Subject: Small open-source quadcopter for teaching labs

Hello,

We supply robotics kits to university labs and publish every design we sell. We need a micro quadcopter that students can fly indoors, reprogram and repair. Labs should be able to buy its motors, battery and connectors from ordinary suppliers. We expect to sell 8,000 a year.

Students must be able to put the kit together and change a rotor, a motor or the battery by hand, with no tools and no soldering. Each craft travels in a case pocket 125 mm square and 35 mm deep, with the rotors on and turned any way.

Ready to fly, it should weigh no more than 30 g, so that it does little harm when it hits somebody. It must lift a further 15 g of sensors and hover for 7 minutes without them. Our existing sensor boards plug in on top. They have two rows of ten pass-through sockets at 2.0 mm pitch, with the rows 22 mm apart, for pins 0.5 mm square.

The labs have Micro-B USB leads and 5 V supplies. The craft should recharge from these within an hour, between two classes. It is flown from a laptop over a 2.4 GHz radio link and has to level itself.

It will be used in dry rooms, by beginners. Allow for landings at 3 g with the full payload, perhaps on one foot, and for a sideways knock of 3 N at any one motor.

Please send us your proposal and tell us where it is tight.

Regards,
Product manager, teaching kits

---

## What 42 g asks of the craft

With its payload a 27 g craft weighs 42 g, so it needs 0.042 × 9.81 = 0.41 N of lift, or 0.103 N a rotor. Steering needs thrust beyond that.

- **Landing:** 0.042 × 9.81 × 3 = 1.24 N, all on one foot in the worst case.
- **Knock:** 3 N sideways at one motor.
- **Hands only:** every joint that a student opens must slide, snap, press or plug.

## One plate or two

Each main choice had a real rival.

| Choice | Alternative | Why it loses |
|---|---|---|
| Circuit board is also the frame | Small board on a moulded cross | Cutting the arms off at 22 mm saves 230 mm² × 1.6 mm × 1.85 g/cm³ = 0.7 g. A plastic cross of the same section adds 2 × 80 × 3 × 1.6 mm³ × 1.35 g/cm³ = 1.0 g, before fixings |
| Brushed motors, direct drive | Brushless motors | Three-phase bridges need 24 transistors; brushed motors need four |
| 46 mm propellers | 55 mm, which also fit the pocket | More copper loss than they save (below) |
| Mounts that snap on | Screws | They need a tool |
| Cell clamped by a plate on the sensor pins | Strap round the board | Round the cell's middle it would cross both rows of pins, where the sensor boards plug in |

The board is an X, 80 mm over opposite arm tips, with the shafts 92 mm apart on the diagonals. Neighbouring shafts are 65 mm apart, so the rotors sweep a square of 65 + 46 = 111 mm.

The arms are 3 mm wide and 1.6 mm thick, and flare towards the centre.

- **Landing on one foot:** the foot is about 24 mm outside the worst section, which is 3.2 mm wide. 1.24 × 24 / (3.2 × 1.6² / 6) = 22 MPa.
- **Sideways knock:** 3 × 18 / (1.6 × 3.04² / 6) = 22 MPa, 1 mm inside the start of the flare. At the top of the motor the same knock also twists the arm, by 3 × 10.8 = 32 N mm, which adds 32 / (0.24 × 3 × 1.6²) = 17 MPa in shear.

Glass-epoxy board bears some 300 MPa in bending.

## Torque at the rotors

All four axes are alike. At 0.103 N the air takes at least 0.52 W a rotor (thrust^1.5 / √(2 × 1.2 kg/m³ × disc area)). I assume that the blades are half as good as ideal and turn at about 20,000 rpm. The torque is then 1.04 W / 2,094 rad/s = 0.50 mN m. A 7 × 16 mm coreless motor gives 0.68 mN m at its rated 1 A, and 1.4 mN m stalled, so no reducer is needed.

A 55 mm propeller would turn slower, with more torque. It saves about 0.17 W in the air, but the current rises from 0.73 to 0.87 A. In a 2 Ω winding that costs another 0.46 W.

I estimate full thrust at 0.13 N a rotor at 3.7 V and 0.16 N on a full cell.

The motor's shaft runs in two bronze sleeves. Thrust lifts it 0.2 mm, until the commutator hub bears on the lower sleeve and the magnet, whose ends are flush.

Two rotors turn each way, to balance their torques. The board reverses the wiring at two sockets, so one kind of motor serves all four arms.

## Seven minutes from one cell

I estimate that hover takes 2.1 A at 3.7 V, which is 7.8 W. Seven minutes need 2.1 × 7 / 60 = 0.245 Ah, so I choose a 250 mAh pouch cell. At 20C it can give 5 A, against about 4 A at full throttle and 3.7 V. The charger gives it 0.45 A.

The cell is 20 mm wide and passes between the pins with 0.75 mm to spare on each side. It lies on a foam pad over the radio chips. The pad leaves 1 mm free round the motion sensor, which must bear no load, and round the warm charger.

A ladder-shaped holder slides down the pins and squeezes the pad by 0.6 mm. At about 15 kPa over 320 mm² this clamps the cell with about 5 N. The pins end 27.6 mm above the floor, below the tops of the rotor hubs at 29 mm.

## A mount that is also the foot

Each mount slides along its arm to a stop. Two detents then reach 0.25 mm into notches in the arm's edges. Boards vary by 10% in thickness, so the channel has spare height, and small crush ribs hold the arm down on its ledges.

Three ribs grip the motor, 0.11 mm tight on its 7 mm can. Two fins carry the load to the floor.

## Materials and processes

| Piece | Material | Process | What it asks of the shape |
|---|---|---|---|
| Frame board | FR4, 1.6 mm | Etched, drilled, routed | Flat; rounded inner corners |
| Battery holder | FR4, 1.0 mm | The same | The same |
| Motor mount, 32,000 a year | PP | Injection moulding | Draft; bridges alternate above and below the arm, so the mould needs no slide |
| Propellers, 16,000 of each hand | PA6 | Injection moulding | Thin blades that open along the shaft; one shape for each hand |
| Foam pad | Soft adhesive foam | Die cutting | One thickness, plain outline |

PP springs well at the detents and is light. PA6 is tough enough for blades that hit walls.

Motors, cell, chips, pin headers, USB socket and plugs are catalogue parts.

## Leads with room to unplug

Each motor's twisted pair leaves through the cup's floor and lies in two hooks under the arm. Slack loops at both ends allow the plug its 3.5 mm stroke. The lowest loop stays about 5 mm off the floor.

The supply leads pass through two relief holes behind their solder joints, so a tug on the battery plug bears first on the edges of the holes. That plug hangs behind the tail.

## Order of building

1. The factory solders the board, sockets and supply leads.
2. Press each motor into its mount, and slide the mount onto its arm.
3. Plug in the motors while their leads hang free, then lay the leads in the hooks.
4. Press on the propellers, flush with the shaft tips.
5. Stick down the pad and push the pin headers up from below.
6. Lay in the cell, press down the holder and join the battery plug.

A new battery needs only step 6, and a new propeller only step 4.

## Check against the request

| Target | Verdict |
|---|---|
| Pocket 125 × 125 × 35 mm | Met: 111 × 111 × 29 mm |
| 30 g | To be weighed: about 27 g, of which the motors are 10.8 g and the battery 6.8 g. The other 3 g must cover a stronger battery connector and the board's transistors, regulators and other small parts, which aren't modelled |
| Lift 15 g | To be tested: about 0.52 N at 3.7 V against 0.41 N, and less as the cell runs down |
| Hover 7 minutes | To be tested: 0.25 / 2.1 h = 7.1 minutes to an empty cell, so no reserve. A larger cell within the 30 g has to be worked out |
| Recharge within an hour | To be tested: 0.25 / 0.45 h = 33 minutes, plus the taper at the end. This is a 1.8C charge, which the cell's data sheet must allow; at 1C it would overrun the hour |
| 3 g landing, 3 N knock | To be tested: the arms bear about 22 MPa in bending and 17 MPa in shear, but the mounts are unproven |
| Sensor boards | To be tested: the pins fit. On the longer headers a board sits above the holder; in the holder's place it must clamp the cell |
| Hands only, no soldering | To be tested: there are no screws, but the push forces are unproven |
| USB, reprogramming, 2.4 GHz link, self-levelling | To be tested: socket, radio and motion sensor are fitted, but charging, loading new programs, link and flight are unproven |
| 8,000 a year, ordinary suppliers | To be worked out: moulded and routed pieces suit the number, but the motor and cell need named suppliers, and the 5 A battery connector isn't chosen |

The weak spots come from saving mass and fitting by hand. The first three can hurt someone:

- **Battery connector:** it is rated at 2 A, but carries 2.1 A in hover and 4 A at full throttle. There is no fuse. To keep heat and fire from the cell, the pair must be rated for the cell's full 5 A, and the cell's protection board tested to cut off a short. This need is missed. It has to be worked out which 5 A pair suits the leads, fits behind the tail and leaves the hover its 7 minutes.
- **Motor plugs:** they are rated at 1 A. A starting or jammed motor draws 2.1 A, and a lasting jam gets hot enough to burn a finger. The board therefore reads each motor's current across a 20 mΩ resistor. For each volt that it is given, a jammed 2 Ω motor draws 0.5 A, and a turning one about 1.0 / 3.7 = 0.27 A. A motor that draws more than 0.35 A per volt for 0.3 s is switched off until the craft is restarted. By then a jam has put 2.1² × 2 × 0.3 = 2.6 J into 0.38 g of copper, which warms it by 2.6 / (0.38 × 0.385) = 18 K. I estimate that a rotor starts in 0.1 s, so it should not trip the cut-off. Both cases must be tested. At full throttle on a full cell even a turning motor draws about 0.27 × 4.2 = 1.1 A, so the firmware must hold it to 1 A, which is the motor's own rating too.
- **Propeller grip:** a rotor that flies off can hit an eye. A seat 1 mm long and 0.73 mm wide would stretch by a tenth on the 0.8 mm shaft, and might loosen with refitting. The seat is therefore 2 mm long and 0.77 mm wide, and stretches by 4%. I estimate that it holds about 21 N; its grip must be tested after repeated refitting.
- **Pins:** they stand only 0.45 mm above the holder's sockets. A sensor board on top of the holder needs longer headers, so the box must hold a second pair with 18 mm pins, which students push in by hand. That pair isn't in the model yet. Its pins would end 31.6 mm above the floor, 1.25 mm above the sockets of a board built like the holder. They stand higher than the rotor hubs, so they are only for flights with such a board.

## Hot plugs and loose rotors

The model that follows still has the 2 A battery connector. That connector holds up its release to the labs, and so do the tests of the protection board, the motor cut-off and the propellers' grip. Any mass that a stronger connector adds shortens a hover that has no reserve.

design.py (build123d, millimetres) builds the pieces and their assembly, and ends with product, the parts list, where each made piece names the folder of its shop programs. Its other words: bodies: what moves as one, the first standing still; joins: how the copies of a body hold; joints: a tree, each at 0 in the pose drawn; cables: drawn only; order: each copy with the way it comes from, and how far; show: about six seconds of the product at work; carries: the load of its use; yearly: how many are made in a year; spec: the ratings, loads, sizes and flows of such a product; drives: what moves each axis; tools: tool points with their payload; balances: it walks, flies, swims or balances. Part 1 of 2:

FILE: design.py
"""Open source micro quadcopter: one X-shaped circuit board, four clear motor mounts, four rotors, one cell."""
import math

from build123d import *


# ---- layout: the nose points to -y, the craft's left side to +x
ROTOR_R = 92 / 2
HEIGHT = 29
ARMS = {"M1": 225, "M2": 135, "M3": 45, "M4": 315}  # direction of each arm
TURNS = {"M1": 1, "M2": -1, "M3": 1, "M4": -1}  # 1: anticlockwise from above
BLADE_AT = {"M1": 131, "M2": 48, "M3": 139, "M4": 43}

# ---- frame board; u runs along an arm from the centre, v across it
BOARD_T = 1.6
BOARD_Z = 13.6
BOARD_TOP = BOARD_Z + BOARD_T
ARM_TIP = 80 / 2
ARM_W = 3
WAIST_R = 27.5  # the arc that joins two arms
WAIST_U = WAIST_R + ARM_W / 2  # where it meets the straight arm
NOTCH_U, NOTCH_R, NOTCH_DEEP = 37, 0.6, 0.3
CORNER_R = 0.5
EYE_X, EYE_D, LOBE_R, LOBE_BLEND = 30 / 2, 2.1, 1.8, 1
NOSE_W, NOSE_Y, NOSE_BLEND = 2, -18.6, 3
TAIL_W, TAIL_Y, TAIL_BLEND = 15, 17.3, 2.2
RELIEF_XS, RELIEF_Y, RELIEF_D = (-4.3, -6.8), 19, 2  # strain relief of the pigtail
PIGTAIL_XS, PIGTAIL_Y, PIGTAIL_HOLE = (-4, -6.4), 15.1, 1  # plus, minus
CHARGE_PADS, CHARGE_HOLE = ((6.9, 11.1), (6.9, 9.5)), 0.7  # spare 5 V input

# ---- expansion port: 2 mm pin header standard, two rows of ten 0.5 square pins
PITCH, WAYS, ROW_X = 2, 10, 22 / 2
PIN, PIN_HOLE, PIN_L = 0.5, 0.9, 14
PIN_YS = [(k - (WAYS - 1) / 2) * PITCH for k in range(WAYS)]  # pin 1 in front
BAR_W, BAR_H = 2, 1.5
SOCKET_L, SOCKET_W, SOCKET_H, SOCKET_MOUTH = 20.4, 2.2, 2.2, 0.8
CONTACT, CONTACT_H, CONTACT_GRIP = 0.9, 1.6, 0.04
FOOT_W, FOOT_REACH, FOOT_T = 0.6, 2, 0.2
TIGHT = 0.02  # pins and contacts in their housings, plugs in their sockets

# ---- chips under the cell (centre x, y, length, width, height), and the flight processor under the board
CHIP_H = 0.9
RADIO = (-4, -0.7, 6, 6, CHIP_H)
AMPLIFIER = (-2.4, -8.8, 3, 3, 0.55)
MOTION_SENSOR = (4.8, 0.1, 4.5, 3, 0.95)
CHARGER = (-6, 9.8, 3, 3, CHIP_H)
LQFP_BODY, LQFP_SPAN, LQFP_H, LQFP_PITCH, LQFP_SIDE = 10, 12, 1.5, 0.5, 16

# ---- power button, pushed from the front
BUTTON_AT, BUTTON_ANGLE = (-7.9, -13), 16
BUTTON_BODY, BUTTON_KNOB = (3.5, 2.9, 1.35), (1.7, 0.65, 1.1)

# ---- USB 2.0 Micro-B receptacle
USB_X, USB_MOUTH_Y, USB_L = 2.3, 18.3, 5
USB_W, USB_H, USB_DEEP, USB_SHELL, USB_LIP = 6.9, 1.85, 3.5, 0.3, 0.3

# ---- motor socket and plug, 1.25 mm PicoBlade
MOTOR_PIN_U, MOTOR_PITCH, MOTOR_PIN_D, MOTOR_PIN_HOLE = 17.8, 1.25, 0.32, 0.5
JACK_FROM, JACK_TO, JACK_W, JACK_H, JACK_EAR = 18.2, 22.2, 4.25, 3.5, 1.5
PLUG_W, PLUG_H, PLUG_IN, PLUG_FLANGE, FLANGE_H = 3, 2.3, 3.1, 0.9, 3.2
PLUG_STROKE = PLUG_IN + 0.4
PLUG_Z = -1.8  # its axis, from the board's underside
KEY_W, KEY_H, KEY_PLAY = 0.8, 0.3, 0.1  # a rib lets each plug in one way round only

# ---- foam pad, cell and holder
PAD_W, PAD_L, PAD_R, PAD_T, PAD_SQUEEZE = 17, 22, 1, 2, 0.6
PAD_GAP = 1  # it is cut back so far from the motion sensor, which bears no load, and from the warm charger
PAD_Z = BOARD_TOP + AMPLIFIER[4]  # it lies on the low parts and beds round the chips; nothing under it is over CHIP_H high
CELL_T, CELL_W, CELL_L, CELL_R = 6.8, 20, 30, 1.6  # size 682030: the width takes in the folded seams, the length the sealed terrace
CELL_Z = PAD_Z + PAD_T - PAD_SQUEEZE
PACK_L, TAPE_Y, TAPE_T = 31, 7.5, 0.15  # the taped lead end begins at TAPE_Y
SEAM_T, SEAM_H, SEAM_Y = 0.25, 3.8, -14.6  # the side seams are folded flat, and end in ears at the front corners
TERRACE_L, TERRACE_T, TERRACE_Z = 3, 0.5, 5  # under the tape the cell ends in its flat seal
CELL_END_Y = CELL_L - TERRACE_L - PACK_L / 2
GUARD_SIZE, GUARD_Y, TAPE_RISE = (16, 2, 2.2), 13.2, 2.7  # the protection board lies under the terrace, and the tape runs up to it
GUARD_Z = TERRACE_Z - GUARD_SIZE[2] / 2
FIBRES, FIBRE_PITCH, FIBRE_H = 13, 1.2, 0.05  # ridges of the filament tape
HOLDER_W, HOLDER_L, HOLDER_T = 27.2, 21, 1
HOLDER_Z = CELL_Z + CELL_T
WINDOW_W, CROSSBAR = 16.4, 1.8

# ---- battery connector, 2 mm wire to wire; it hangs behind the tail, along x
LINK_X, LINK_Y, LINK_Z = -2.5, 24, 9
LINK_PITCH, LEAD_D = 2, 1.5
SHROUD, SHROUD_NECK = (6, 7.4, 4.4), (4.6, 4.8, 3.4)
CELL_PLUG, CELL_PLUG_IN = (9, 5, 3.2), 5
LOCK_X, LOCK_WINDOW = -1.6, (0.6, 4)  # window of the friction lock
SLEEVE_L, SLEEVE_T, SLEEVE_GAP = 9, 0.25, 0.8

# ---- motor, 7 x 16 coreless; heights from the can's lower rim
CAN_D, CAN_L, CAN_T, CAN_NOSE = 7, 16, 0.3, 0.3
SHAFT_D, SHAFT_OUT = 0.8, 3.5
MOTOR_Z = HEIGHT - SHAFT_OUT - CAN_NOSE - CAN_L
TUBE_D, TUBE_SEAT_D, TUBE_BORE, COLLAR_L = 2.5, 2.2, 1.8, 1.2
MAGNET_D, MAGNET_Z, MAGNET_L = 5, 4.2, 9.6
BUSH_L, BUSH_PLAY = 1.4, 0.03
COIL_D, COIL_BORE, COIL_Z, COIL_L = 6.1, 5.3, 2.9, 12
DISC_Z, DISC_T = 3.3, 0.7
COMMUTATOR_D, COMMUTATOR_Z, SEGMENTS, SEGMENT_T = 1.6, 1.2, 5, 0.1
CAP_T, THRUST_Z, TERMINAL_Y = 1, 0.5, 1.8
BRUSH_Z, BRUSH_W, BRUSH_T, BRUSH_POST_X = 1.6, 0.6, 0.08, 2
WIRE_D, CUP_LOOP, PLUG_LOOP = 0.6, 2.6, 1.2  # the leads hang so far below cup and plug: slack for the plug's stroke

# ---- motor mount; its origin is on the floor under the motor, x outward
WALL, PLAY, DRAFT, SHUT_OFF = 0.75, 0.05, 0.6, 3
SIDE_PLAY, HEAD_ROOM = 0.15, 0.25  # walls and bridges clear an arm 0.2 too wide and 10% too thick; only the ribs touch it
RIB_US, RIB_Y, RIB_W, RIB_L, RAMP = (26.8, 39.3), 1, 0.3, 0.6, 0.8  # two pairs of crush ribs hold the arm down on the ledges
RIB_GAP = 1.4  # from the ledges to their crests: they grip a board that is 10% too thin
CATCH, CATCH_H, DETENT_R = 0.25, 0.8, 0.65  # the detents reach so far into the notches
CATCH_LEAN = 8  # they lean back, so that they bear at their feet, where the walls spring furthest
GUIDE_U, GUIDE_R = 30.3, 0.5  # upright ribs on the walls take up the side play
STOP_W = 1.1  # the rib that stops the arm's tip stands free of the walls
SLOT_Y = ARM_W / 2 + SIDE_PLAY
SLOT_Z0, SLOT_Z1 = BOARD_Z, BOARD_TOP + HEAD_ROOM
PARTING_Z, CHANNEL_TOP = SLOT_Z0 - WALL, SLOT_Z1 + WALL
CUP_D, CUP_Z0, CUP_Z1, CUP_BORE, CUP_HOLE, LEAD_IN = 8.7, 8, 17.4, 7.05, 5.6, 0.2
GRIPS, GRIP_D, GRIP_W, GRIP_H = 3, 6.89, 0.8, 6.4  # these ribs grip the can, 0.11 tight; the cup springs between them
MOUTH_U, SCOOP_U, SCOOP_R = 22.3, 26, 1.9  # inner end, and the round scoop that shows the lamp
WINDOWS = ((28.7, 31.9, 1), (35.1, 38.4, -1))  # from u, to u, side of its wire hook
LEDGE_Y, HOOK_Z, HOOK_TIP_Y, HOOK_LIP = 1, 10.8, 0.3, 0.2  # 1.3 between lip and ledge passes the twisted pair
RELIEF_U = JACK_TO + PLUG_FLANGE + PLUG_STROKE  # up to here the walls end at the board's underside, clear of the plug's way
LEG_ANGLE, LEG_T, LEG_TOP = 45, 1.1, 16.7
NECK_BLEND, LEG_BLEND = 1.2, 0.4  # where channel and legs meet the cup
LEG_IN, LEG_FOOT, LEG_KNEE, LEG_SHOULDER, LEG_ROUND = 3.8, 6.6, 7.2, 7, 1.3

# ---- propeller; its origin is under the hub, the leading edge of the anticlockwise one at +y
PROP_R = 46 / 2
HUB_D, HUB_H, HUB_EDGE = 3.7, 3, 0.2
DISH_D, DISH_DEEP = 2, 0.2  # round the shaft's tip
HUB_BORE, HUB_SEAT_D, HUB_SEAT_L = 0.82, 0.77, 2  # the bore only guides; the seat above it is 0.03 tight, and takes about 21 N
HUB_SEAT_Z = HUB_H - DISH_DEEP - HUB_SEAT_L
PROP_Z = HEIGHT - HUB_H  # pressed until the finger or tool meets the shaft's tip; the hub then runs 0.5 above the motor
CAMBER = 0.018  # drop of the blade's middle line, per square of the distance across
BLADE_ROWS = (  # radius, height, pitch angle, thickness, half width of the section
    (0.4, 1.5, 28, 1.0, 3.0), (6, 1.5, 21, 0.8, 4.4), (12, 1.6, 15, 0.7, 5.4), (18, 1.8, 12, 0.7, 5.6), (24, 2.1, 9, 0.6, 5.4))
BLADE_PLAN = ((0.6, 1.5), (2.5, 2.2), (6, 3), (12, 3.9), (16, 4.2), (20, 3.7), (22.2, 2.1), (PROP_R, -0.5),
              (22.4, -2.8), (20, -3.8), (16, -4.1), (12, -3.8), (6, -2.9), (2.5, -2.2), (0.6, -1.5))

UP = (Align.CENTER, Align.CENTER, Align.MIN)
DOWN = (Align.CENTER, Align.CENTER, Align.MAX)


def slope(degrees):
    return math.tan(math.radians(degrees))


def on_arm(arm, u, v=0, z=0):
    """The point u along an arm and v across it."""
    return tuple(Vector(u, v, z).rotate(Axis.Z, ARMS[arm]))


def nearest(sketch, *points):
    return [sketch.vertices().sort_by_distance(point)[0] for point in points]


# ---------------------------------------------------------------- made pieces
def frame_outline():
    waist_centre = WAIST_U * math.sqrt(2)
    waist_y = waist_centre - WAIST_R
    with BuildSketch() as outline:
        Rectangle(waist_centre, waist_centre)
        with PolarLocations(waist_centre, 4):
            Circle(WAIST_R, mode=Mode.SUBTRACT)
        with PolarLocations(0, 2, 45, 180):
            RectangleRounded(2 * ARM_TIP, ARM_W, CORNER_R)
        with PolarLocations(NOTCH_U, 4, 45):
            with GridLocations(0, ARM_W + 2 * (NOTCH_R - NOTCH_DEEP), 1, 2):
                Circle(NOTCH_R, mode=Mode.SUBTRACT)
        SlotCenterToCenter(2 * EYE_X, 2 * LOBE_R)
        fillet(nearest(outline, *[(i * waist_y, j * LOBE_R) for i in (1, -1) for j in (1, -1)]), LOBE_BLEND)
        RectangleRounded(NOSE_W, -NOSE_Y, CORNER_R, align=(Align.CENTER, Align.MAX))
        fillet(nearest(outline, (NOSE_W / 2, -waist_y), (-NOSE_W / 2, -waist_y)), NOSE_BLEND)
        Rectangle(TAIL_W, RELIEF_Y, align=(Align.CENTER, Align.MIN))
        fillet(nearest(outline, (TAIL_W / 2, waist_y), (-TAIL_W / 2, waist_y)), TAIL_BLEND)
        with Locations((RELIEF_XS[0], TAIL_Y)):
            Rectangle(TAIL_W, 2 * LOBE_R, align=(Align.MIN, Align.MIN), mode=Mode.SUBTRACT)
        with Locations((sum(RELIEF_XS) / 2, RELIEF_Y)):
            SlotCenterToCenter(RELIEF_XS[0] - RELIEF_XS[1], 2 * LOBE_R)
        fillet(nearest(outline, (RELIEF_XS[0] + CORNER_R, TAIL_Y), (-TAIL_W / 2, TAIL_Y + 0.1)), CORNER_R)
    return outline.sketch


def make_frame_board():
    with BuildPart() as board:
        extrude(frame_outline(), BOARD_T)
        with GridLocations(2 * EYE_X, 0, 2, 1):
            Hole(EYE_D / 2)
        with GridLocations(2 * ROW_X, PITCH, 2, WAYS):
            Hole(PIN_HOLE / 2)
        with PolarLocations(MOTOR_PIN_U, 4, 45), GridLocations(0, MOTOR_PITCH, 1, 2):
            Hole(MOTOR_PIN_HOLE / 2)
        with Locations(*[(x, RELIEF_Y) for x in RELIEF_XS]):
            Hole(RELIEF_D / 2)
        with Locations(*[(x, PIGTAIL_Y) for x in PIGTAIL_XS]):
            Hole(PIGTAIL_HOLE / 2)
        with Locations(*CHARGE_PADS):
            Hole(CHARGE_HOLE / 2)
    return board.part


def holder_outline():
    window_l = (HOLDER_L - 3 * CROSSBAR) / 2
    with BuildSketch() as outline:
        Rectangle(HOLDER_W, HOLDER_L)
        with GridLocations(0, window_l + CROSSBAR, 1, 2):
            RectangleRounded(WINDOW_W, window_l, CORNER_R, mode=Mode.SUBTRACT)
    return outline.sketch


def make_battery_holder():
    with BuildPart() as holder:
        extrude(holder_outline(), HOLDER_T)
        with GridLocations(2 * ROW_X, PITCH, 2, WAYS):
            Hole(PIN_HOLE / 2)
    return holder.part


def pad_corners():
    """The pad's outline, with a bay for the motion sensor and a corner left out for the charger."""
    x, y = PAD_W / 2, PAD_L / 2
    bay_x, bay_y, bay_half = MOTION_SENSOR[0] - MOTION_SENSOR[2] / 2 - PAD_GAP, MOTION_SENSOR[1], MOTION_SENSOR[3] / 2 + PAD_GAP
    step_x, step_y = CHARGER[0] + CHARGER[2] / 2 + PAD_GAP, CHARGER[1] - CHARGER[3] / 2 - PAD_GAP
    return [(-x, -y), (x, -y), (x, bay_y - bay_half), (bay_x, bay_y - bay_half), (bay_x, bay_y + bay_half), (x, bay_y + bay_half),
            (x, y), (step_x, y), (step_x, step_y), (-x, step_y)]


def make_foam_pad():
    with BuildPart() as pad:
        with BuildSketch() as outline:
            Polygon(*pad_corners(), align=None)
            fillet(outline.vertices(), PAD_R)
        extrude(amount=PAD_T)
    return pad.part


def channel_plan(half, end_x):
    """The arm's outline, widened to half, from the mount's mouth to end_x."""
    mouth_x, straight_x, radius = MOUTH_U - ROTOR_R, WAIST_U - ROTOR_R, WAIST_U - half
    mouth_y = WAIST_U - math.sqrt(radius**2 - (straight_x - mouth_x) ** 2)
    with BuildSketch() as plan:
        with BuildLine():
            Polyline((straight_x, half), (end_x, half), (end_x, -half), (straight_x, -half))
            TangentArc((straight_x, half), (mouth_x, mouth_y), tangent=(-1, 0))
            TangentArc((straight_x, -half), (mouth_x, -mouth_y), tangent=(-1, 0))
            Line((mouth_x, mouth_y), (mouth_x, -mouth_y))
        make_face()
    return plan.sketch


def window_prism(u0, u1, half, z0, draft=0):
    """A window of the channel from z0 up; its ends lean, for the mould's halves shut on each other there."""
    x0, x1, inset = u0 - ROTOR_R, u1 - ROTOR_R, (CHANNEL_TOP - z0) * slope(SHUT_OFF)
    with BuildPart() as prism:
        for z, length in ((z0, x1 - x0 - 2 * inset), (CHANNEL_TOP, x1 - x0)):
            with BuildSketch(Plane(((x0 + x1) / 2, 0, z))):
                Rectangle(length, 2 * (half + (z - SLOT_Z0) * slope(draft)))
        loft(ruled=True)
    return prism.part


def scoop_plan():
    with BuildSketch() as plan:
        with Locations((SCOOP_U - SCOOP_R - ROTOR_R, 0)):
            Circle(SCOOP_R)
            Rectangle(2 * SCOOP_R, 4 * SCOOP_R, align=(Align.MAX, Align.CENTER))
        add(channel_plan(SLOT_Y, 0), mode=Mode.INTERSECT)
    return plan.sketch


def slot_plan():
    """The room under the bridges: it runs on to the cup, on both sides of the arm's stop"""
    with BuildSketch() as plan:
        add(channel_plan(SLOT_Y, 0))
        with Locations((ARM_TIP - ROTOR_R, 0)):
            Rectangle(CUP_D, STOP_W, align=(Align.MIN, Align.CENTER), mode=Mode.SUBTRACT)
        Circle(CUP_D / 2 + PLAY, mode=Mode.SUBTRACT)
    return plan.sketch


def plug_relief(from_u):
    """What is kept free under the channel's inner end, seen from the side."""
    x0, x1 = from_u - ROTOR_R, RELIEF_U - ROTOR_R
    with BuildSketch(Plane.XZ) as side:
        Polygon((x0, PARTING_Z), (x1 + 2 * WALL, PARTING_Z), (x1, SLOT_Z0), (x0, SLOT_Z0), align=None)
    return side.sketch


def wire_hook(u0, u1, side):
    """Two ledges that carry the arm; one runs on down into a hook for the motor's leads."""
    root, out, toe = SLOT_Y + WALL / 2, SLOT_Y + WALL, HOOK_Z + WALL
    with BuildPart() as hook:
        with BuildSketch(Plane.YZ) as section:
            with BuildLine():
                Polyline([(side * y, z) for y, z in (
                    (root, SLOT_Z0), (LEDGE_Y, SLOT_Z0), (LEDGE_Y, toe), (LEDGE_Y / 2, toe), (0, toe + HOOK_LIP),
                    (-HOOK_TIP_Y, toe + HOOK_LIP), (-HOOK_TIP_Y, HOOK_Z), (LEDGE_Y + WALL, HOOK_Z), (out, PARTING_Z), (root, PARTING_Z))], close=True)
            make_face()
            fillet(nearest(section, (side * (LEDGE_Y + WALL), HOOK_Z)), WALL)
            with Locations((-side * (LEDGE_Y + root) / 2, PARTING_Z)):
                Rectangle(root - LEDGE_Y, WALL, align=(Align.CENTER, Align.MIN))
        extrude(amount=ROTOR_R, dir=(-1, 0, 0))
        add(window_prism(u0, u1, CUP_D, HOOK_Z - 1), mode=Mode.INTERSECT)
        with BuildSketch(Plane.XZ):  # lead-in for the arm's tip
            x0 = u0 - ROTOR_R
            Polygon((x0, SLOT_Z0 - HEAD_ROOM), (x0 + RAMP, SLOT_Z0), (x0, SLOT_Z0), align=None)
        extrude(amount=SLOT_Y, both=True, mode=Mode.SUBTRACT)
    return hook.part


def fin_leg():
    lean_down, lean_up = PARTING_Z * slope(DRAFT), (LEG_TOP - PARTING_Z) * slope(DRAFT)
    with BuildPart() as leg:
        with BuildSketch(Plane.XZ) as side:
            Polygon((LEG_IN + lean_down, 0), (LEG_FOOT, 0), (LEG_KNEE, PARTING_Z), (LEG_SHOULDER, LEG_TOP), (LEG_IN, LEG_TOP), (LEG_IN, PARTING_Z), align=None)
            fillet(nearest(side, (LEG_SHOULDER, LEG_TOP)), LEG_ROUND)
            fillet(side.vertices().group_by(Axis.Y)[0], CORNER_R)
        extrude(amount=LEG_T, both=True)
        with BuildSketch(Plane.YZ):
            flank = [(LEG_T / 2 - lean_down, 0), (LEG_T / 2, PARTING_Z), (LEG_T / 2 - lean_up, LEG_TOP)]
            Polygon(*flank, *[(-y, z) for y, z in reversed(flank)], align=None)
        extrude(amount=2 * LEG_KNEE, mode=Mode.INTERSECT)
    return leg.part


def cup_bore():
    seat_r, mouth_z = CUP_BORE / 2, CUP_Z1 - 2 * LEAD_IN
    mouth_r = seat_r + (mouth_z - MOTOR_Z) * slope(DRAFT)
    with BuildPart() as bore:
        with BuildSketch(Plane.XZ):
            Polygon((0, MOTOR_Z), (seat_r, MOTOR_Z), (mouth_r, mouth_z), (mouth_r + LEAD_IN, CUP_Z1), (0, CUP_Z1), align=None)
        revolve(axis=Axis.Z)
    return bore.part


def cup_rib():
    """A rib in the cup: its face is hollow to suit the can, and runs out in a lead-in."""
    face_r, back_r, top = GRIP_D / 2, CUP_BORE / 2 + LEAD_IN, MOTOR_Z + GRIP_H
    with BuildPart() as rib:
        with BuildSketch(Plane.XZ):
            Polygon((face_r, MOTOR_Z), (back_r, MOTOR_Z), (back_r, top + 1.5 * RAMP), (face_r, top), align=None)
        revolve(axis=Axis.Z)
        Box(CUP_D, GRIP_W, CUP_Z1, align=(Align.MIN, Align.CENTER, Align.MIN), mode=Mode.INTERSECT)
    return rib.part


def make_motor_mount():
    cup_r, relief = CUP_D / 2, plug_relief(MOUTH_U)
    bore, rib, leg, hooks = cup_bore(), cup_rib(), fin_leg(), [wire_hook(*window) for window in WINDOWS]
    windows = [window_prism(u0, u1, SLOT_Y, SLOT_Z0, DRAFT) for u0, u1, _ in WINDOWS]
    with BuildPart() as mount:
        # channel round the arm: open below, bridged above, with a stop for the arm's tip
        for z in (PARTING_Z, CHANNEL_TOP):
            lean = (z - PARTING_Z) * slope(DRAFT)
            with BuildSketch(Plane.XY.offset(z)) as plan:
                add(channel_plan(SLOT_Y + WALL - lean, 0))
                Circle(cup_r - PLAY - lean)
                fillet(nearest(plan, (-cup_r, cup_r / 2), (-cup_r, -cup_r / 2)), NECK_BLEND)
        loft(ruled=True)
        fillet(mount.faces().sort_by(Axis.Z)[-1].edges().filter_by(lambda e: abs(e.center().Y) > SLOT_Y), LEAD_IN)
        with BuildSketch(Plane.XY.offset(PARTING_Z)):
            add(slot_plan())
        extrude(amount=SLOT_Z1 - PARTING_Z, mode=Mode.SUBTRACT)
        extrude(relief, CUP_D, both=True, mode=Mode.SUBTRACT)
        with BuildSketch(Plane.XY.offset(SLOT_Z1)):
            add(scoop_plan())
        extrude(amount=WALL, mode=Mode.SUBTRACT)
        add(windows, mode=Mode.SUBTRACT)
        add(hooks)
        with BuildSketch(Plane.XZ.offset(RIB_Y), Plane.XZ.offset(-RIB_Y)):
            crest = SLOT_Z0 + RIB_GAP
            with Locations(*[(u - ROTOR_R, 0) for u in RIB_US]):
                Polygon((-RAMP, SLOT_Z1), (0, crest), (RIB_L, crest), (RIB_L, SLOT_Z1), align=None)
        extrude(amount=RIB_W / 2, both=True)
        with BuildSketch(Plane.XY.offset(SLOT_Z0)):
            with Locations((GUIDE_U - ROTOR_R, 0)), GridLocations(0, ARM_W + 2 * GUIDE_R, 1, 2):
                Circle(GUIDE_R)
            Rectangle(2 * ROTOR_R, 2 * SLOT_Y + WALL, mode=Mode.INTERSECT)
        extrude(amount=BOARD_T)
        # two round detents click into the arm's notches, and let go to a pull of the fingers
        with BuildSketch(Plane.XY.offset(SLOT_Z0)):
            with Locations((NOTCH_U - ROTOR_R, 0)), GridLocations(0, ARM_W + 2 * (DETENT_R - CATCH), 1, 2):
                Circle(DETENT_R)
            Rectangle(2 * ROTOR_R, 2 * SLOT_Y + WALL, mode=Mode.INTERSECT)
        extrude(amount=CATCH_H, taper=CATCH_LEAN)
        # cup: the can is pressed down to a ledge, and its leads leave through the floor
        with BuildSketch(Plane.XZ) as cup:
            Polygon((CUP_HOLE / 2, CUP_Z0), (cup_r - (PARTING_Z - CUP_Z0) * slope(DRAFT), CUP_Z0), (cup_r, PARTING_Z),
                    (cup_r - (CUP_Z1 - PARTING_Z) * slope(DRAFT), CUP_Z1), (CUP_HOLE / 2, CUP_Z1), align=None)
            fillet(nearest(cup, (cup_r, CUP_Z0), (CUP_HOLE / 2, CUP_Z0)), CORNER_R)
        revolve(axis=Axis.Z)
        add(bore, mode=Mode.SUBTRACT)
        with PolarLocations(0, GRIPS):
            add(rib)
        with PolarLocations(0, 2, -LEG_ANGLE, 4 * LEG_ANGLE):
            add(leg)
        on_cup = mount.edges().filter_by(lambda e: all(abs(math.hypot(p.X, p.Y) - cup_r) < 0.1 for p in e.positions((0, 1))))
        fillet(on_cup.filter_by(GeomType.BSPLINE).filter_by(lambda e: e.center().X > 0), LEG_BLEND)
    return mount.part


def blade_line(height, pitch, half, crown=0):
    """Control points of a line across the blade: its middle line, raised by crown at the centre."""
    rise, drop = half * slope(pitch), CAMBER * half**2
    return (-half, height - rise - drop), (0, height + drop + 2 * crown), (half, height + rise - drop)


def blade():
    edge = 0.08
    with BuildPart() as paddle:
        for radius, height, pitch, thick, half in BLADE_ROWS:
            upper = blade_line(height + edge, pitch, half, thick / 2 - edge)
            lower = blade_line(height - edge, pitch, half, edge - thick / 2)
            with BuildSketch(Plane.YZ.offset(radius)):
                with BuildLine():
                    Bezier(*upper)
                    Line(upper[2], lower[2])
                    Bezier(*reversed(lower))
                    Line(lower[0], upper[0])
                make_face()
        loft()
        with BuildSketch():
            with BuildLine():
                Spline(*BLADE_PLAN)
                Line(BLADE_PLAN[-1], BLADE_PLAN[0])
            make_face()
        extrude(amount=2 * HUB_H, both=True, mode=Mode.INTERSECT)
    return paddle.part


def propeller(turns):
    paddle = blade()
    with BuildPart() as prop:
        Cylinder(HUB_D / 2, HUB_H, align=UP)
        fillet(prop.edges().group_by(Axis.Z)[-1], HUB_EDGE)
        with PolarLocations(0, 2):
            add(paddle)
        with BuildSketch(Plane.XZ):  # lead-in, guide, seat and dish
            floor = HUB_H - DISH_DEEP
            Polygon((0, 0), (HUB_BORE / 2 + HUB_EDGE, 0), (HUB_BORE / 2, 2 * HUB_EDGE), (HUB_BORE / 2, HUB_SEAT_Z - HUB_EDGE), (HUB_SEAT_D / 2, HUB_SEAT_Z),
                    (HUB_SEAT_D / 2, floor), (DISH_D / 2 - DISH_DEEP, floor), (DISH_D / 2, HUB_H), (0, HUB_H), align=None)
        revolve(axis=Axis.Z, mode=Mode.SUBTRACT)
        if turns < 0:
            mirror(about=Plane.XZ, mode=Mode.REPLACE)
    return prop.part


def make_propeller_ccw():
    return propeller(1)


def make_propeller_cw():
    return propeller(-1)


# ---------------------------------------------------------------- the motor, bought as one unit
def ring(outer, inner, z, length):
    with BuildPart() as part:
        with BuildSketch(Plane.XY.offset(z)):
            Circle(outer / 2)
            Circle(inner / 2, mode=Mode.SUBTRACT)
        extrude(amount=length)
    return part.part


def make_motor_can():
    with BuildPart() as can:
        Cylinder(CAN_D / 2, CAN_L, align=UP)
        fillet(can.edges().group_by(Axis.Z)[-1], 1.5 * CAN_T)
        Cylinder(CAN_D / 2 - CAN_T, CAN_L - CAN_T, align=UP, mode=Mode.SUBTRACT)
        with Locations((0, 0, CAN_L)):
            Cylinder(TUBE_D / 2 + CAN_T, COLLAR_L, align=DOWN)
        Hole(TUBE_D / 2)
    return can.part


def make_motor_bearing_tube():
    with BuildPart() as tube:
        with Locations((0, 0, MAGNET_Z)):
            Cylinder(TUBE_SEAT_D / 2, MAGNET_L, align=UP)
        with Locations((0, 0, MAGNET_Z + MAGNET_L)):
            Cylinder(TUBE_D / 2, CAN_L + CAN_NOSE - MAGNET_Z - MAGNET_L, align=UP)
        Hole(TUBE_BORE / 2, 2 * CAN_L)
    return tube.part


def make_motor_magnet():
    return ring(MAGNET_D, TUBE_SEAT_D, MAGNET_Z, MAGNET_L)


def make_motor_sleeve_bearing():
    return ring(TUBE_BORE, SHAFT_D + BUSH_PLAY, 0, BUSH_L)


def make_motor_winding():
    return ring(COIL_D, COIL_BORE, COIL_Z, COIL_L)


def make_motor_shaft():
    with BuildPart() as shaft:
        with Locations((0, 0, THRUST_Z)):
            Cylinder(SHAFT_D / 2, CAN_L + CAN_NOSE + SHAFT_OUT - THRUST_Z, align=UP)
        chamfer(shaft.edges().filter_by(GeomType.CIRCLE), 0.1)
    return shaft.part


def make_motor_commutator_hub():
    with BuildPart() as hub:
        with Locations((0, 0, DISC_Z)):
            Cylinder(COIL_BORE / 2, DISC_T, align=UP)
            Cylinder(COMMUTATOR_D / 2 - SEGMENT_T, DISC_Z - COMMUTATOR_Z, align=DOWN)
        Hole(SHAFT_D / 2)
    return hub.part


def make_motor_commutator():
    core_r = COMMUTATOR_D / 2 - SEGMENT_T
    with BuildPart() as segments:
        add(ring(COMMUTATOR_D, 2 * core_r, COMMUTATOR_Z, DISC_Z - COMMUTATOR_Z))
        with PolarLocations(0, SEGMENTS, 180 / SEGMENTS):
            Box(COMMUTATOR_D, SEGMENT_T, DISC_Z, align=(Align.MIN, Align.CENTER, Align.MIN), mode=Mode.SUBTRACT)
        with Locations((0, 0, DISC_Z)), PolarLocations(core_r, SEGMENTS):  # risers to the winding
            Box(COIL_BORE / 2 - core_r - 0.01, 4 * SEGMENT_T, SEGMENT_T, align=(Align.MIN, Align.CENTER, Align.MAX))
    return segments.part


def make_motor_end_cap():
    with BuildPart() as cap:
        Cylinder(CAN_D / 2 - CAN_T, CAP_T, align=UP)
        with Locations((0, 0, THRUST_Z)):
            Cylinder(COMMUTATOR_D * 0.75, CAP_T, align=UP, mode=Mode.SUBTRACT)
        with PolarLocations(0, 2):
            with Locations((BRUSH_POST_X, COMMUTATOR_D / 2 + BRUSH_T, CAP_T)):
                Box(0.8, 0.6, BRUSH_Z + BRUSH_W - CAP_T, align=(Align.CENTER, Align.MIN, Align.MIN))
            with Locations((0, TERMINAL_Y)):
                Hole(WIRE_D / 2)
    return cap.part


def make_motor_brush():
    with BuildPart() as brush:
        with Locations((-0.5, COMMUTATOR_D / 2, BRUSH_Z)):
            Box(BRUSH_POST_X + 0.9, BRUSH_T, BRUSH_W, align=(Align.MIN, Align.MIN, Align.MIN))
        with Locations((BRUSH_POST_X - 0.4, COMMUTATOR_D / 2 + BRUSH_T, BRUSH_Z)):  # tail to the terminal
            Box(BRUSH_T, TERMINAL_Y - COMMUTATOR_D / 2, BRUSH_W, align=(Align.MAX, Align.MIN, Align.MIN))
        with Locations((0, TERMINAL_Y, BRUSH_Z)):
            Box(BRUSH_POST_X - 0.4, BRUSH_T, BRUSH_W, align=(Align.MIN, Align.MIN, Align.MIN))
        with Locations((0, TERMINAL_Y)):
            Cylinder(WIRE_D / 2, BRUSH_Z + BRUSH_W, align=UP)
    return brush.part


# ---------------------------------------------------------------- connectors and chips, bought
def make_socket_contacts():
    with BuildPart() as contacts:
        for k, y in enumerate(PIN_YS):
            with Locations((0, y)):
                Box(CONTACT, CONTACT, CONTACT_H, align=UP)
                Box(FOOT_REACH, FOOT_W, FOOT_T, align=(Align.MIN if k % 2 else Align.MAX, Align.CENTER, Align.MIN))
                Box(PIN - CONTACT_GRIP, PIN - CONTACT_GRIP, CONTACT_H, align=UP, mode=Mode.SUBTRACT)
    return contacts.part


def make_socket_strip():
    with BuildPart() as strip:
        Box(SOCKET_W, SOCKET_L, SOCKET_H, align=UP)
        for k, y in enumerate(PIN_YS):
            with Locations((0, y)):
                Box(SOCKET_MOUTH, SOCKET_MOUTH, SOCKET_H, align=UP, mode=Mode.SUBTRACT)
                Box(CONTACT - TIGHT, CONTACT - TIGHT, CONTACT_H, align=UP, mode=Mode.SUBTRACT)
                Box(FOOT_REACH, FOOT_W, FOOT_T, align=(Align.MIN if k % 2 else Align.MAX, Align.CENTER, Align.MIN), mode=Mode.SUBTRACT)
        chamfer([e for w in strip.faces().sort_by(Axis.Z)[-1].inner_wires() for e in w.edges()], 0.2)
    return strip.part


def make_header_pins():
    with BuildPart() as pins:
        with Locations((0, 0, -BAR_H)), GridLocations(0, PITCH, 1, WAYS):
            Box(PIN, PIN, BAR_H + PIN_L, align=UP)
        chamfer(pins.edges().group_by(Axis.Z)[-1], 0.15)
    return pins.part


def make_header_bar():
    with BuildPart() as bar:
        with BuildSketch():
            with GridLocations(0, PITCH, 1, WAYS):
                RectangleRounded(BAR_W, PITCH, 0.3)
                Rectangle(PIN - TIGHT, PIN - TIGHT, mode=Mode.SUBTRACT)
        extrude(amount=-BAR_H)
    return bar.part


def make_motor_socket_pins():
    with BuildPart() as pins:
        for v in (-MOTOR_PITCH / 2, MOTOR_PITCH / 2):
            with BuildLine() as path:
                FilletPolyline((MOTOR_PIN_U, v, BOARD_T + 0.3), (MOTOR_PIN_U, v, PLUG_Z), (JACK_TO - 1, v, PLUG_Z), radius=MOTOR_PIN_D)
            with BuildSketch(Plane((MOTOR_PIN_U, v, BOARD_T + 0.3))):
                Circle(MOTOR_PIN_D / 2)
            sweep(path=path.line)
    return pins.part


def make_motor_socket():
    with BuildPart() as socket:
        with Locations((JACK_FROM, 0, 0)):
            Box(JACK_TO - JACK_FROM, JACK_W, JACK_H, align=(Align.MIN, Align.CENTER, Align.MAX))
            with GridLocations(0, JACK_W - 0.6, 1, 2):  # ears beside the pins
                Box(JACK_EAR, 0.6, JACK_H / 2, align=(Align.MAX, Align.CENTER, Align.MAX))
        with BuildSketch(Plane.YZ.offset(JACK_TO)):
            with Locations((0, PLUG_Z)):
                Rectangle(PLUG_W - TIGHT, PLUG_H - TIGHT)
                Rectangle(KEY_W + KEY_PLAY, PLUG_H / 2 + KEY_H, align=(Align.CENTER, Align.MIN))
        extrude(amount=-PLUG_IN, mode=Mode.SUBTRACT)
        with BuildSketch(Plane.YZ.offset(JACK_FROM)):
            with Locations((0, PLUG_Z)), GridLocations(MOTOR_PITCH, 0, 2, 1):
                Circle((MOTOR_PIN_D - TIGHT) / 2)
        extrude(amount=JACK_TO - JACK_FROM, mode=Mode.SUBTRACT)
    return socket.part


def make_motor_plug():
    with BuildPart() as plug:
        with Locations((JACK_TO, 0, PLUG_Z)):
            Box(PLUG_IN, PLUG_W, PLUG_H, align=(Align.MAX, Align.CENTER, Align.CENTER))
            chamfer(plug.edges().group_by(Axis.X)[0], 0.2)
            Box(PLUG_IN, KEY_W, PLUG_H / 2 + KEY_H - KEY_PLAY / 2, align=(Align.MAX, Align.CENTER, Align.MIN))
            Box(PLUG_FLANGE, JACK_W, FLANGE_H, align=(Align.MIN, Align.CENTER, Align.CENTER))
        with BuildSketch(Plane.YZ.offset(JACK_TO + PLUG_FLANGE)):
            with Locations((0, PLUG_Z)), GridLocations(MOTOR_PITCH, 0, 2, 1):
                Circle(WIRE_D / 2 + PLAY)
        extrude(amount=-PLUG_FLANGE, mode=Mode.SUBTRACT)
        with BuildSketch(Plane.YZ.offset(JACK_TO)):
            with Locations((0, PLUG_Z)), GridLocations(MOTOR_PITCH, 0, 2, 1):
                Circle(MOTOR_PIN_D / 2)
        extrude(amount=-PLUG_IN, mode=Mode.SUBTRACT)
    return plug.part


def make_usb_socket():
    """USB 2.0 Micro-B: mouth 6.9 x 1.85, toward +y."""
    with BuildPart() as socket:
        with BuildSketch(Plane.XZ) as mouth:
            with Locations((0, USB_SHELL)):
                Rectangle(USB_W, USB_H, align=(Align.CENTER, Align.MIN))
            chamfer(mouth.vertices().group_by(Axis.Y)[0], 0.75)
            fillet(mouth.vertices().group_by(Axis.Y)[-1], 0.3)
        with BuildSketch(Plane.XZ) as shell:
            offset(mouth.sketch_local, USB_SHELL)
        with BuildSketch(Plane.XZ) as lip:
            offset(mouth.sketch_local, USB_SHELL + USB_LIP)
        extrude(shell.sketch, USB_L, dir=(0, -1, 0))
        extrude(lip.sketch, USB_SHELL, dir=(0, -1, 0))
        extrude(mouth.sketch, USB_DEEP, dir=(0, -1, 0), mode=Mode.SUBTRACT)
        with Locations((0, -USB_DEEP, USB_SHELL + USB_H - 0.6)):  # tongue
            Box(5, 2.7, 0.6, align=(Align.CENTER, Align.MIN, Align.CENTER))
        with Locations((0, -2, 0)):  # solder feet
            Box(USB_W + 2, 1.6, USB_SHELL, align=UP)
        with Locations((0, -2, USB_H + USB_SHELL)), GridLocations(4.4, 0, 2, 1):  # latch windows
            Box(0.8, 1.2, USB_SHELL, align=UP, mode=Mode.SUBTRACT)
    return socket.part


def make_power_button():
    with BuildPart() as button:
        Box(*BUTTON_BODY, align=UP)
        fillet(button.edges().filter_by(Axis.Z), 0.2)
        with Locations((0, -BUTTON_BODY[1] / 2, BUTTON_BODY[2] / 2)):
            Box(*BUTTON_KNOB, align=(Align.CENTER, Align.MAX, Align.CENTER))
        with GridLocations(0, BUTTON_BODY[1] / 2, 1, 2):  # solder feet
            Box(BUTTON_BODY[0] + 1, 0.5, 0.1, align=UP)
    return button.part


def chip(place):
    with BuildPart() as body:
        Box(*place[2:], align=UP)
    return body.part


def make_radio_processor():
    return chip(RADIO)


def make_radio_amplifier():
    return chip(AMPLIFIER)


def make_motion_sensor():
    return chip(MOTION_SENSOR)


def make_charger():
    return chip(CHARGER)


def make_flight_processor():
    with BuildPart() as package:
        Box(LQFP_BODY, LQFP_BODY, LQFP_H, align=DOWN)
        chamfer(package.edges().group_by(Axis.Z)[0], 0.2)
        with PolarLocations(LQFP_BODY / 2, 4), GridLocations(0, LQFP_PITCH, 1, LQFP_SIDE):
            Box((LQFP_SPAN - LQFP_BODY) / 2, LQFP_PITCH / 2, 0.15, align=(Align.MIN, Align.CENTER, Align.MAX))
    return package.part


# ---------------------------------------------------------------- the battery, bought as one unit
def cell_side(inset):
    """The pack seen from the side, less inset all round: flat over the electrodes, thinner at the terrace."""
    y0, y1, z0, z1 = inset - PACK_L / 2, PACK_L / 2 - inset, inset, CELL_T - inset
    with BuildSketch() as side:
        Polygon((y0, z0), (CELL_END_Y, z0), (y1, z0 + TAPE_RISE), (y1, z1), (y0, z1), align=None)
        fillet(side.vertices(), 1.25 * CELL_R - inset)
    return side.sketch


def wrapped_cell(inset):
    with BuildPart() as pack:
        extrude(Plane.YZ * cell_side(inset), CELL_W / 2 - SEAM_T + FIBRE_H - inset, both=True)
        fillet([edge for face in pack.faces().filter_by(Axis.X) for edge in face.edges()], CELL_R - inset)
    return pack.part


def ridged_cell():
    body, crest, trough = wrapped_cell(FIBRE_H), cell_side(0), cell_side(2 * FIBRE_H)
    with BuildPart() as pack:
        loft([Plane.YZ.offset((k - FIBRES) * FIBRE_PITCH / 2) * (crest if k % 2 else trough) for k in range(2 * FIBRES + 1)], ruled=True)
        add(body)
    return pack.part


def make_battery_pouch():
    pack, inside = ridged_cell(), wrapped_cell(FIBRE_H + TAPE_T)
    with BuildPart() as pouch:
        add(pack)
        split(bisect_by=Plane.XZ.offset(-TAPE_Y))
        add(inside)
        split(bisect_by=Plane.XZ.offset(-CELL_END_Y))
        with Locations((0, CELL_END_Y, TERRACE_Z)):
            Box(CELL_W - 2 * CELL_R, TERRACE_L, TERRACE_T, align=(Align.CENTER, Align.MIN, Align.MIN))
        with BuildSketch(Plane.YZ):  # side seams
            with Locations((SEAM_Y, CELL_T / 2)):
                RectangleRounded(TAPE_Y - SEAM_Y, SEAM_H, CORNER_R, align=(Align.MIN, Align.CENTER))
        extrude(amount=CELL_W / 2, both=True)
    return pouch.part


def make_battery_tape():
    pack, inside = ridged_cell(), wrapped_cell(FIBRE_H + TAPE_T)
    with BuildPart() as tape:
        add(pack)
        split(bisect_by=Plane.XZ.offset(-TAPE_Y), keep=Keep.BOTTOM)
        add(inside, mode=Mode.SUBTRACT)
        with BuildSketch(Plane.YZ.offset(GUARD_SIZE[0] / 2)):  # the leads leave at the left corner
            with Locations((GUARD_Y, GUARD_Z)):
                SlotOverall(2 * LEAD_D + 0.6, LEAD_D + 0.6, rotation=90)
        extrude(amount=CELL_R * 2, mode=Mode.SUBTRACT)
    return tape.part


def make_battery_protection_board():
    with BuildPart() as guard:
        with Locations((0, GUARD_Y, GUARD_Z)):
            Box(*GUARD_SIZE)
    return guard.part


def make_battery_plug():
    with BuildPart() as plug:
        with Locations((-CELL_PLUG_IN, 0)):
            Box(*CELL_PLUG, align=(Align.MIN, Align.CENTER, Align.CENTER))
        chamfer(plug.edges().group_by(Axis.X)[0], 0.3)
        Box(CELL_PLUG_IN, KEY_W, CELL_PLUG[2] / 2 + KEY_H - KEY_PLAY / 2, align=(Align.MAX, Align.CENTER, Align.MAX))
        with BuildSketch(Plane.YZ.offset(CELL_PLUG[0] - CELL_PLUG_IN)):
            with GridLocations(LINK_PITCH, 0, 2, 1):
                Circle(LEAD_D / 2 + PLAY)
        extrude(amount=-2, mode=Mode.SUBTRACT)
    return plug.part


def make_battery_sleeve():
    _, wide, high = CELL_PLUG
    plug_end = CELL_PLUG[0] - CELL_PLUG_IN
    rows = ((SLEEVE_GAP, wide, high, 0.01), (plug_end, wide, high, 0.01),
            (plug_end + 2, LINK_PITCH + LEAD_D + 0.5, LEAD_D + 0.7, 0.7), (SLEEVE_GAP + SLEEVE_L, LINK_PITCH + LEAD_D + 0.3, LEAD_D + 0.3, 0.7))
    with BuildPart() as sleeve:
        for wall, mode in ((SLEEVE_T, Mode.ADD), (0, Mode.SUBTRACT)):
            for x, w, h, r in rows:
                with BuildSketch(Plane.YZ.offset(x)):
                    RectangleRounded(w + 2 * wall, h + 2 * wall, r + wall)
            loft(ruled=True, mode=mode)
    return sleeve.part

def make_pigtail_housing():
    with BuildPart() as housing:
        Box(*SHROUD, align=(Align.MAX, Align.CENTER, Align.CENTER))
        with Locations((-SHROUD[0], 0)):
            Box(*SHROUD_NECK, align=(Align.MAX, Align.CENTER, Align.CENTER))
        fillet(housing.edges().filter_by(Axis.X), 0.3)
        Box(CELL_PLUG_IN, CELL_PLUG[1] - TIGHT, CELL_PLUG[2] - TIGHT, align=(Align.MAX, Align.CENTER, Align.CENTER), mode=Mode.SUBTRACT)
        Box(CELL_PLUG_IN, KEY_W + KEY_PLAY, CELL_PLUG[2] / 2 + KEY_H, align=(Align.MAX, Align.CENTER, Align.MAX), mode=Mode.SUBTRACT)
        with Locations((LOCK_X, 0)):
            Box(*LOCK_WINDOW, SHROUD[2], align=UP, mode=Mode.SUBTRACT)
        with BuildSketch(Plane.YZ.offset(-SHROUD[0] - SHROUD_NECK[0])):
            with GridLocations(LINK_PITCH, 0, 2, 1):
                Circle(LEAD_D / 2 + PLAY)
        extrude(amount=2, mode=Mode.SUBTRACT)
    return housing.part


# ---------------------------------------------------------------- assembly
ARM_PLACES = [Pos(0, 0, BOARD_Z) * Rot(0, 0, angle) for angle in ARMS.values()]
MOUNT_PLACES = [Rot(0, 0, angle) * Pos(ROTOR_R, 0, 0) for angle in ARMS.values()]
MOTOR_PLACES = [place * Pos(0, 0, MOTOR_Z) for place in MOUNT_PLACES]
PROP_PLACES = {arm: Pos(on_arm(arm, ROTOR_R, 0, PROP_Z)) * Rot(0, 0, BLADE_AT[arm]) for arm in ARMS}
SOCKET_PLACES = [Pos(x, 0, z) for z in (BOARD_TOP, HOLDER_Z + HOLDER_T) for x in (ROW_X, -ROW_X)]
HEADER_PLACES = [Pos(x, 0, BOARD_Z) for x in (ROW_X, -ROW_X)]
LINK_PLACE = Pos(LINK_X, LINK_Y, LINK_Z)

if __name__ == "__main__":
    mount, ccw, cw = make_motor_mount(), make_propeller_ccw(), make_propeller_cw()
    can, tube, magnet, bush = make_motor_can(), make_motor_bearing_tube(), make_motor_magnet(), make_motor_sleeve_bearing()
    cap, brush, shaft, winding = make_motor_end_cap(), make_motor_brush(), make_motor_shaft(), make_motor_winding()
    hub, commutator = make_motor_commutator_hub(), make_motor_commutator()
    jack, jack_pins, plug = make_motor_socket(), make_motor_socket_pins(), make_motor_plug()
    strip, contacts, bar, pins = make_socket_strip(), make_socket_contacts(), make_header_bar(), make_header_pins()
    assembly = Compound(children=[
        Pos(0, 0, BOARD_Z) * make_frame_board(),  # Frame board-1
        Pos(0, 0, BOARD_Z) * make_flight_processor(),  # Flight processor-1
        Pos(*RADIO[:2], BOARD_TOP) * make_radio_processor(),  # Radio processor-1
        Pos(*AMPLIFIER[:2], BOARD_TOP) * make_radio_amplifier(),  # Radio amplifier-1
        Pos(*MOTION_SENSOR[:2], BOARD_TOP) * make_motion_sensor(),  # Motion sensor-1
        Pos(*CHARGER[:2], BOARD_TOP) * make_charger(),  # Charger-1
        Pos(USB_X, USB_MOUTH_Y, BOARD_TOP) * make_usb_socket(),  # USB socket-1
        Pos(*BUTTON_AT, BOARD_TOP) * Rot(0, 0, BUTTON_ANGLE) * make_power_button(),  # Power button-1
        *[place * strip for place in SOCKET_PLACES],  # Socket strip
        *[place * contacts for place in SOCKET_PLACES],  # Socket contacts
        *[place * bar for place in HEADER_PLACES],  # Header bar
        *[place * pins for place in HEADER_PLACES],  # Header pins
        *[place * jack for place in ARM_PLACES],  # Motor socket
        *[place * jack_pins for place in ARM_PLACES],  # Motor socket pins
        *[place * plug for place in ARM_PLACES],  # Motor plug
        *[place * mount for place in MOUNT_PLACES],  # Motor mount
        *[place * can for place in MOTOR_PLACES],  # Motor can
        *[place * tube for place in MOTOR_PLACES],  # Motor bearing tube
        *[place * magnet for place in MOTOR_PLACES],  # Motor magnet
        *[place * Pos(0, 0, z) * bush for place in MOTOR_PLACES for z in (MAGNET_Z, CAN_L + CAN_NOSE - BUSH_L)],  # Motor sleeve bearing
        *[place * cap for place in MOTOR_PLACES],  # Motor end cap
        *[place * Rot(0, 0, angle) * brush for place in MOTOR_PLACES for angle in (0, 180)],  # Motor brush
        *[place * shaft for place in MOTOR_PLACES],  # Motor shaft
        *[place * winding for place in MOTOR_PLACES],  # Motor winding
        *[place * hub for place in MOTOR_PLACES],  # Motor commutator hub
        *[place * commutator for place in MOTOR_PLACES],  # Motor commutator
        *[PROP_PLACES[arm] * ccw for arm in ("M1", "M3")],  # Propeller CCW
        *[PROP_PLACES[arm] * cw for arm in ("M2", "M4")],  # Propeller CW
        Pos(0, 0, PAD_Z) * make_foam_pad(),  # Foam pad-1
        Pos(0, 0, CELL_Z) * make_battery_pouch(),  # Battery pouch-1
        Pos(0, 0, CELL_Z) * make_battery_tape(),  # Battery tape-1
        Pos(0, 0, CELL_Z) * make_battery_protection_board(),  # Battery protection board-1
        Pos(0, 0, HOLDER_Z) * make_battery_holder(),  # Battery holder-1
        LINK_PLACE * make_battery_plug(),  # Battery plug-1
        LINK_PLACE * make_battery_sleeve(),  # Battery sleeve-1
        LINK_PLACE * make_pigtail_housing(),  # Pigtail housing-1
    ])


# ---------------------------------------------------------------- cables
def motor_lead(arm, side):
    """One of a motor's twisted pair: out of the cap, in a slack loop round the cup's floor, through both hooks, in a second loop into the plug."""
    twist_r, half_turn, plug_u = WIRE_D / 2 + 0.02, 2.4, JACK_TO + PLUG_FLANGE
    hook_z = HOOK_Z + WALL + HOOK_LIP + WIRE_D + 2 * PLAY
    way = [((ROTOR_R, side * TERMINAL_Y, MOTOR_Z), (0, 0, -1)),
           ((ROTOR_R - 3, side * 0.9, CUP_Z0 - CUP_LOOP), (-1, -side * 0.3, 0)),
           ((ROTOR_R - 5.8, side * twist_r, CUP_Z0 + 1), (0, 0, 1))]
    for k in range(7):
        turn, last = k * math.pi / 2, k == 6
        way.append(((WINDOWS[1][1] - 0.6 - k * half_turn / 2, side * twist_r * math.cos(turn), hook_z + side * twist_r * math.sin(turn)),
                    (-1, -side * 0.4 * math.sin(turn), side * 0.4 * math.cos(turn) * (k and not last))))
    way += [((WINDOWS[0][0], -side * twist_r, hook_z - HOOK_LIP), (-1, 0, -0.5)),
            (((WINDOWS[0][0] + plug_u) / 2, -side * MOTOR_PITCH / 2, BOARD_Z + PLUG_Z - PLUG_LOOP), (-1, 0, 0)),
            ((plug_u, -side * MOTOR_PITCH / 2, BOARD_Z + PLUG_Z), (-1, 0, 0.4))]
    return [["frame", on_arm(arm, *point), on_arm(arm, *heading)] for point, heading in way]


def battery_lead(side):
    """From the protection board in a loop to the battery's plug; side 1 is the red lead."""
    z = CELL_Z + GUARD_Z + side * (LEAD_D / 2 + PLAY)
    return [["frame", (GUARD_SIZE[0] / 2, GUARD_Y, z), (1, 0.1, 0)],
            ["frame", (13.6 + side * 0.8, 19, 18.4 + side * 1.2), (0, 0.6, -0.8)],
            ["frame", (LINK_X + SLEEVE_GAP + SLEEVE_L, LINK_Y + side * LINK_PITCH / 2, LINK_Z), (-1, 0, 0)],
            ["frame", (LINK_X + CELL_PLUG[0] - CELL_PLUG_IN, LINK_Y + side * LINK_PITCH / 2, LINK_Z), (-1, 0, 0)]]


def pigtail_lead(k):
    """From its pad over the tail, down its relief hole and round to the housing; 0 is the red lead."""
    side, end_x = 1 - 2 * k, LINK_X - SHROUD[0] - SHROUD_NECK[0]
    return [["frame", (PIGTAIL_XS[k], PIGTAIL_Y, BOARD_TOP), (0, 0.5, 1)],
            ["frame", (RELIEF_XS[k], RELIEF_Y, BOARD_Z + BOARD_T / 2), (0, 0, -1)],
            ["frame", (-11, 18 - side * 0.2, LINK_Z - 1 - side * 0.9), (-1, -0.1, 0)],
            ["frame", (-16.5 - side * 0.9, 21.5, LINK_Z), (0, 1, 0.2)],
            ["frame", (end_x, LINK_Y + side * LINK_PITCH / 2, LINK_Z), (1, 0, 0)]]


# ---------------------------------------------------------------- product
MOTOR = "coreless DC motor 7 x 16, shaft 0.8, 4.2 V 1 A, 14000 rpm/V"
BATTERY = "lithium polymer pouch cell 682030, 3.7 V 250 mAh 20C, with protection board and leads"
SOCKET = "pin socket 1x10, 2 mm pitch, pass-through, surface mount, 2 A"
HEADER = "pin header 1x10, 2 mm pitch, 14 mm pins, 2 A"
JACK = "PicoBlade socket 53048-0210, 2 poles, 1.25 mm pitch, 1 A"
RATED_TORQUE, STALL_TORQUE, TOP_RPM = 0.00068, 0.0014, 24000  # N m at 1 A and at 2.1 A
ROTOR_PARTS = ("Motor shaft", "Motor winding", "Motor commutator hub", "Motor commutator")
PROPS = {"M1": "Propeller CCW-1", "M2": "Propeller CW-1", "M3": "Propeller CCW-2", "M4": "Propeller CW-2"}
NUMBERED = list(enumerate(ARMS, 1))
PAD_CHIPS = ("Radio processor-1", "Radio amplifier-1")
CHIPS = (*PAD_CHIPS, "Motion sensor-1", "Charger-1")
ABOVE, BELOW = [0, 0, 1], [0, 0, -1]


def motor_copies(n):
    return ([f"{part}-{n}" for part in ("Motor can", "Motor bearing tube", "Motor magnet", "Motor end cap", *ROTOR_PARTS)]
            + [f"{part}-{k}" for part in ("Motor sleeve bearing", "Motor brush") for k in (2 * n - 1, 2 * n)])


def socket_step(n):
    return {"put": [f"Socket strip-{n}", f"Socket contacts-{n}"], "from": ABOVE, "travel": 5}


def drive_steps(n, arm):
    return [{"group": f"drive {n}", "steps": [{"put": [f"Motor mount-{n}"]}, {"put": motor_copies(n), "from": ABOVE, "travel": 12}]},
            {"put": [f"@drive {n}"], "from": on_arm(arm, 1), "travel": 20},
            {"put": [f"Motor plug-{n}"], "path": [on_arm(arm, PLUG_STROKE), [0, 0, -6]]},  # its leads hang free, and are then laid into the hooks
            {"put": [PROPS[arm]], "from": ABOVE, "travel": 6}]


product = {
    "name": "Open source micro quadcopter",
    "yearly": 8000,
    "pieces": {
        "Frame board": {"folder": "frame_board", "material": "FR4", "finish": "black plastic"},  # black solder mask
        "Battery holder": {"folder": "battery_holder", "material": "FR4", "finish": "black plastic"},  # black solder mask
        "Motor mount": {"folder": "motor_mount", "material": "PP", "finish": "clear"},
        "Propeller CCW": {"folder": "propeller_ccw", "material": "PA6", "finish": "black plastic"},
        "Propeller CW": {"folder": "propeller_cw", "material": "PA6", "finish": "black plastic"},
        "Foam pad": {"folder": "foam_pad", "material": "foam", "finish": "black foam"},
        "Motor can": {"bought": MOTOR, "material": "steel, nickel plated", "finish": "nickel", "grams": 0.86},
        "Motor bearing tube": {"bought": MOTOR, "material": "steel", "finish": "steel", "grams": 0.14},
        "Motor magnet": {"bought": MOTOR, "material": "neodymium magnet", "finish": "dark grey paint", "grams": 1.1},
        "Motor sleeve bearing": {"bought": MOTOR, "material": "sintered bronze", "finish": "bronze", "grams": 0.02},
        "Motor end cap": {"bought": MOTOR, "material": "PBT-GF30", "finish": "black plastic", "grams": 0.05},
        "Motor brush": {"bought": MOTOR, "material": "silver palladium strip", "finish": "gold", "grams": 0.007},
        "Motor shaft": {"bought": MOTOR, "material": "stainless steel 420, hardened and ground", "finish": "steel", "grams": 0.08},
        "Motor winding": {"bought": MOTOR, "material": "self-bonding copper wire", "finish": "copper", "grams": 0.38},
        "Motor commutator hub": {"bought": MOTOR, "material": "PBT-GF30", "finish": "white plastic", "grams": 0.02},
        "Motor commutator": {"bought": MOTOR, "material": "silver copper alloy", "finish": "copper", "grams": 0.01},
        "Motor socket": {"bought": JACK, "material": "PA6", "finish": "#ead9b8 plastic", "grams": 0.05},
        "Motor socket pins": {"bought": JACK, "material": "phosphor bronze, tinned", "finish": "tin", "grams": 0.01},
        "Motor plug": {"bought": "PicoBlade plug 51021-0200 with crimp contacts, 2 poles, 1 A", "material": "PA6", "finish": "white plastic", "grams": 0.04},
        "Socket strip": {"bought": SOCKET, "material": "PBT-GF30", "finish": "black plastic", "grams": 0.12},
        "Socket contacts": {"bought": SOCKET, "material": "phosphor bronze, gold flash", "finish": "gold", "grams": 0.07},
        "Header bar": {"bought": HEADER, "material": "PBT-GF30", "finish": "black plastic", "grams": 0.08},
        "Header pins": {"bought": HEADER, "material": "brass, gold flash", "finish": "gold", "grams": 0.32},
        "USB socket": {"bought": "USB Micro-B receptacle 47346-0001, 5 V 1.8 A", "material": "stainless steel", "finish": "nickel", "grams": 0.2},
        "Power button": {"bought": "side-push tactile switch EVQ-P7A01P, 12 V 50 mA", "material": "stainless steel and LCP", "finish": "nickel", "grams": 0.03},
        "Flight processor": {"bought": "microcontroller STM32F405RGT6, LQFP-64, 3 V", "material": "epoxy", "finish": "black plastic", "grams": 0.34},
        "Radio processor": {"bought": "radio microcontroller nRF51822, QFN-48, 3 V", "material": "epoxy", "finish": "black plastic", "grams": 0.09},
        "Radio amplifier": {"bought": "2.4 GHz amplifier RFX2401C, 20 dBm, QFN-16, 3 V", "material": "epoxy", "finish": "black plastic", "grams": 0.02},
        "Motion sensor": {"bought": "accelerometer and gyroscope BMI088, LGA-16, 3 V", "material": "epoxy", "finish": "black plastic", "grams": 0.03},
        "Charger": {"bought": "lithium charger chip BQ24075, QFN-16, 4.2 V 1 A", "material": "epoxy", "finish": "black plastic", "grams": 0.02},
        "Battery pouch": {"bought": BATTERY, "material": "foil pouch, lithium polymer", "finish": "#dcdde0 plastic", "grams": 6.3},
        "Battery tape": {"bought": BATTERY, "material": "filament tape", "finish": "#55636a plastic", "grams": 0.1},
        "Battery protection board": {"bought": BATTERY, "material": "circuit board", "finish": "green plastic", "grams": 0.2},
        "Battery plug": {"bought": "battery plug 51005-0200 with crimp contacts, 2 mm pitch, in shrink sleeve", "material": "PA6", "finish": "white plastic", "grams": 0.15},
        "Battery sleeve": {"bought": "battery plug 51005-0200 with crimp contacts, 2 mm pitch, in shrink sleeve", "material": "polyolefin", "finish": "black rubber", "grams": 0.04},
        "Pigtail housing": {"bought": "battery socket 51006-0200 with crimp contacts, 2 mm pitch", "material": "PA6", "finish": "white plastic", "grams": 0.2},
    },
    "bodies": {"frame": ["Frame board-1"],
               **{f"rotor {arm}": [*[f"{part}-{n}" for part in ROTOR_PARTS], PROPS[arm]] for n, arm in NUMBERED}},
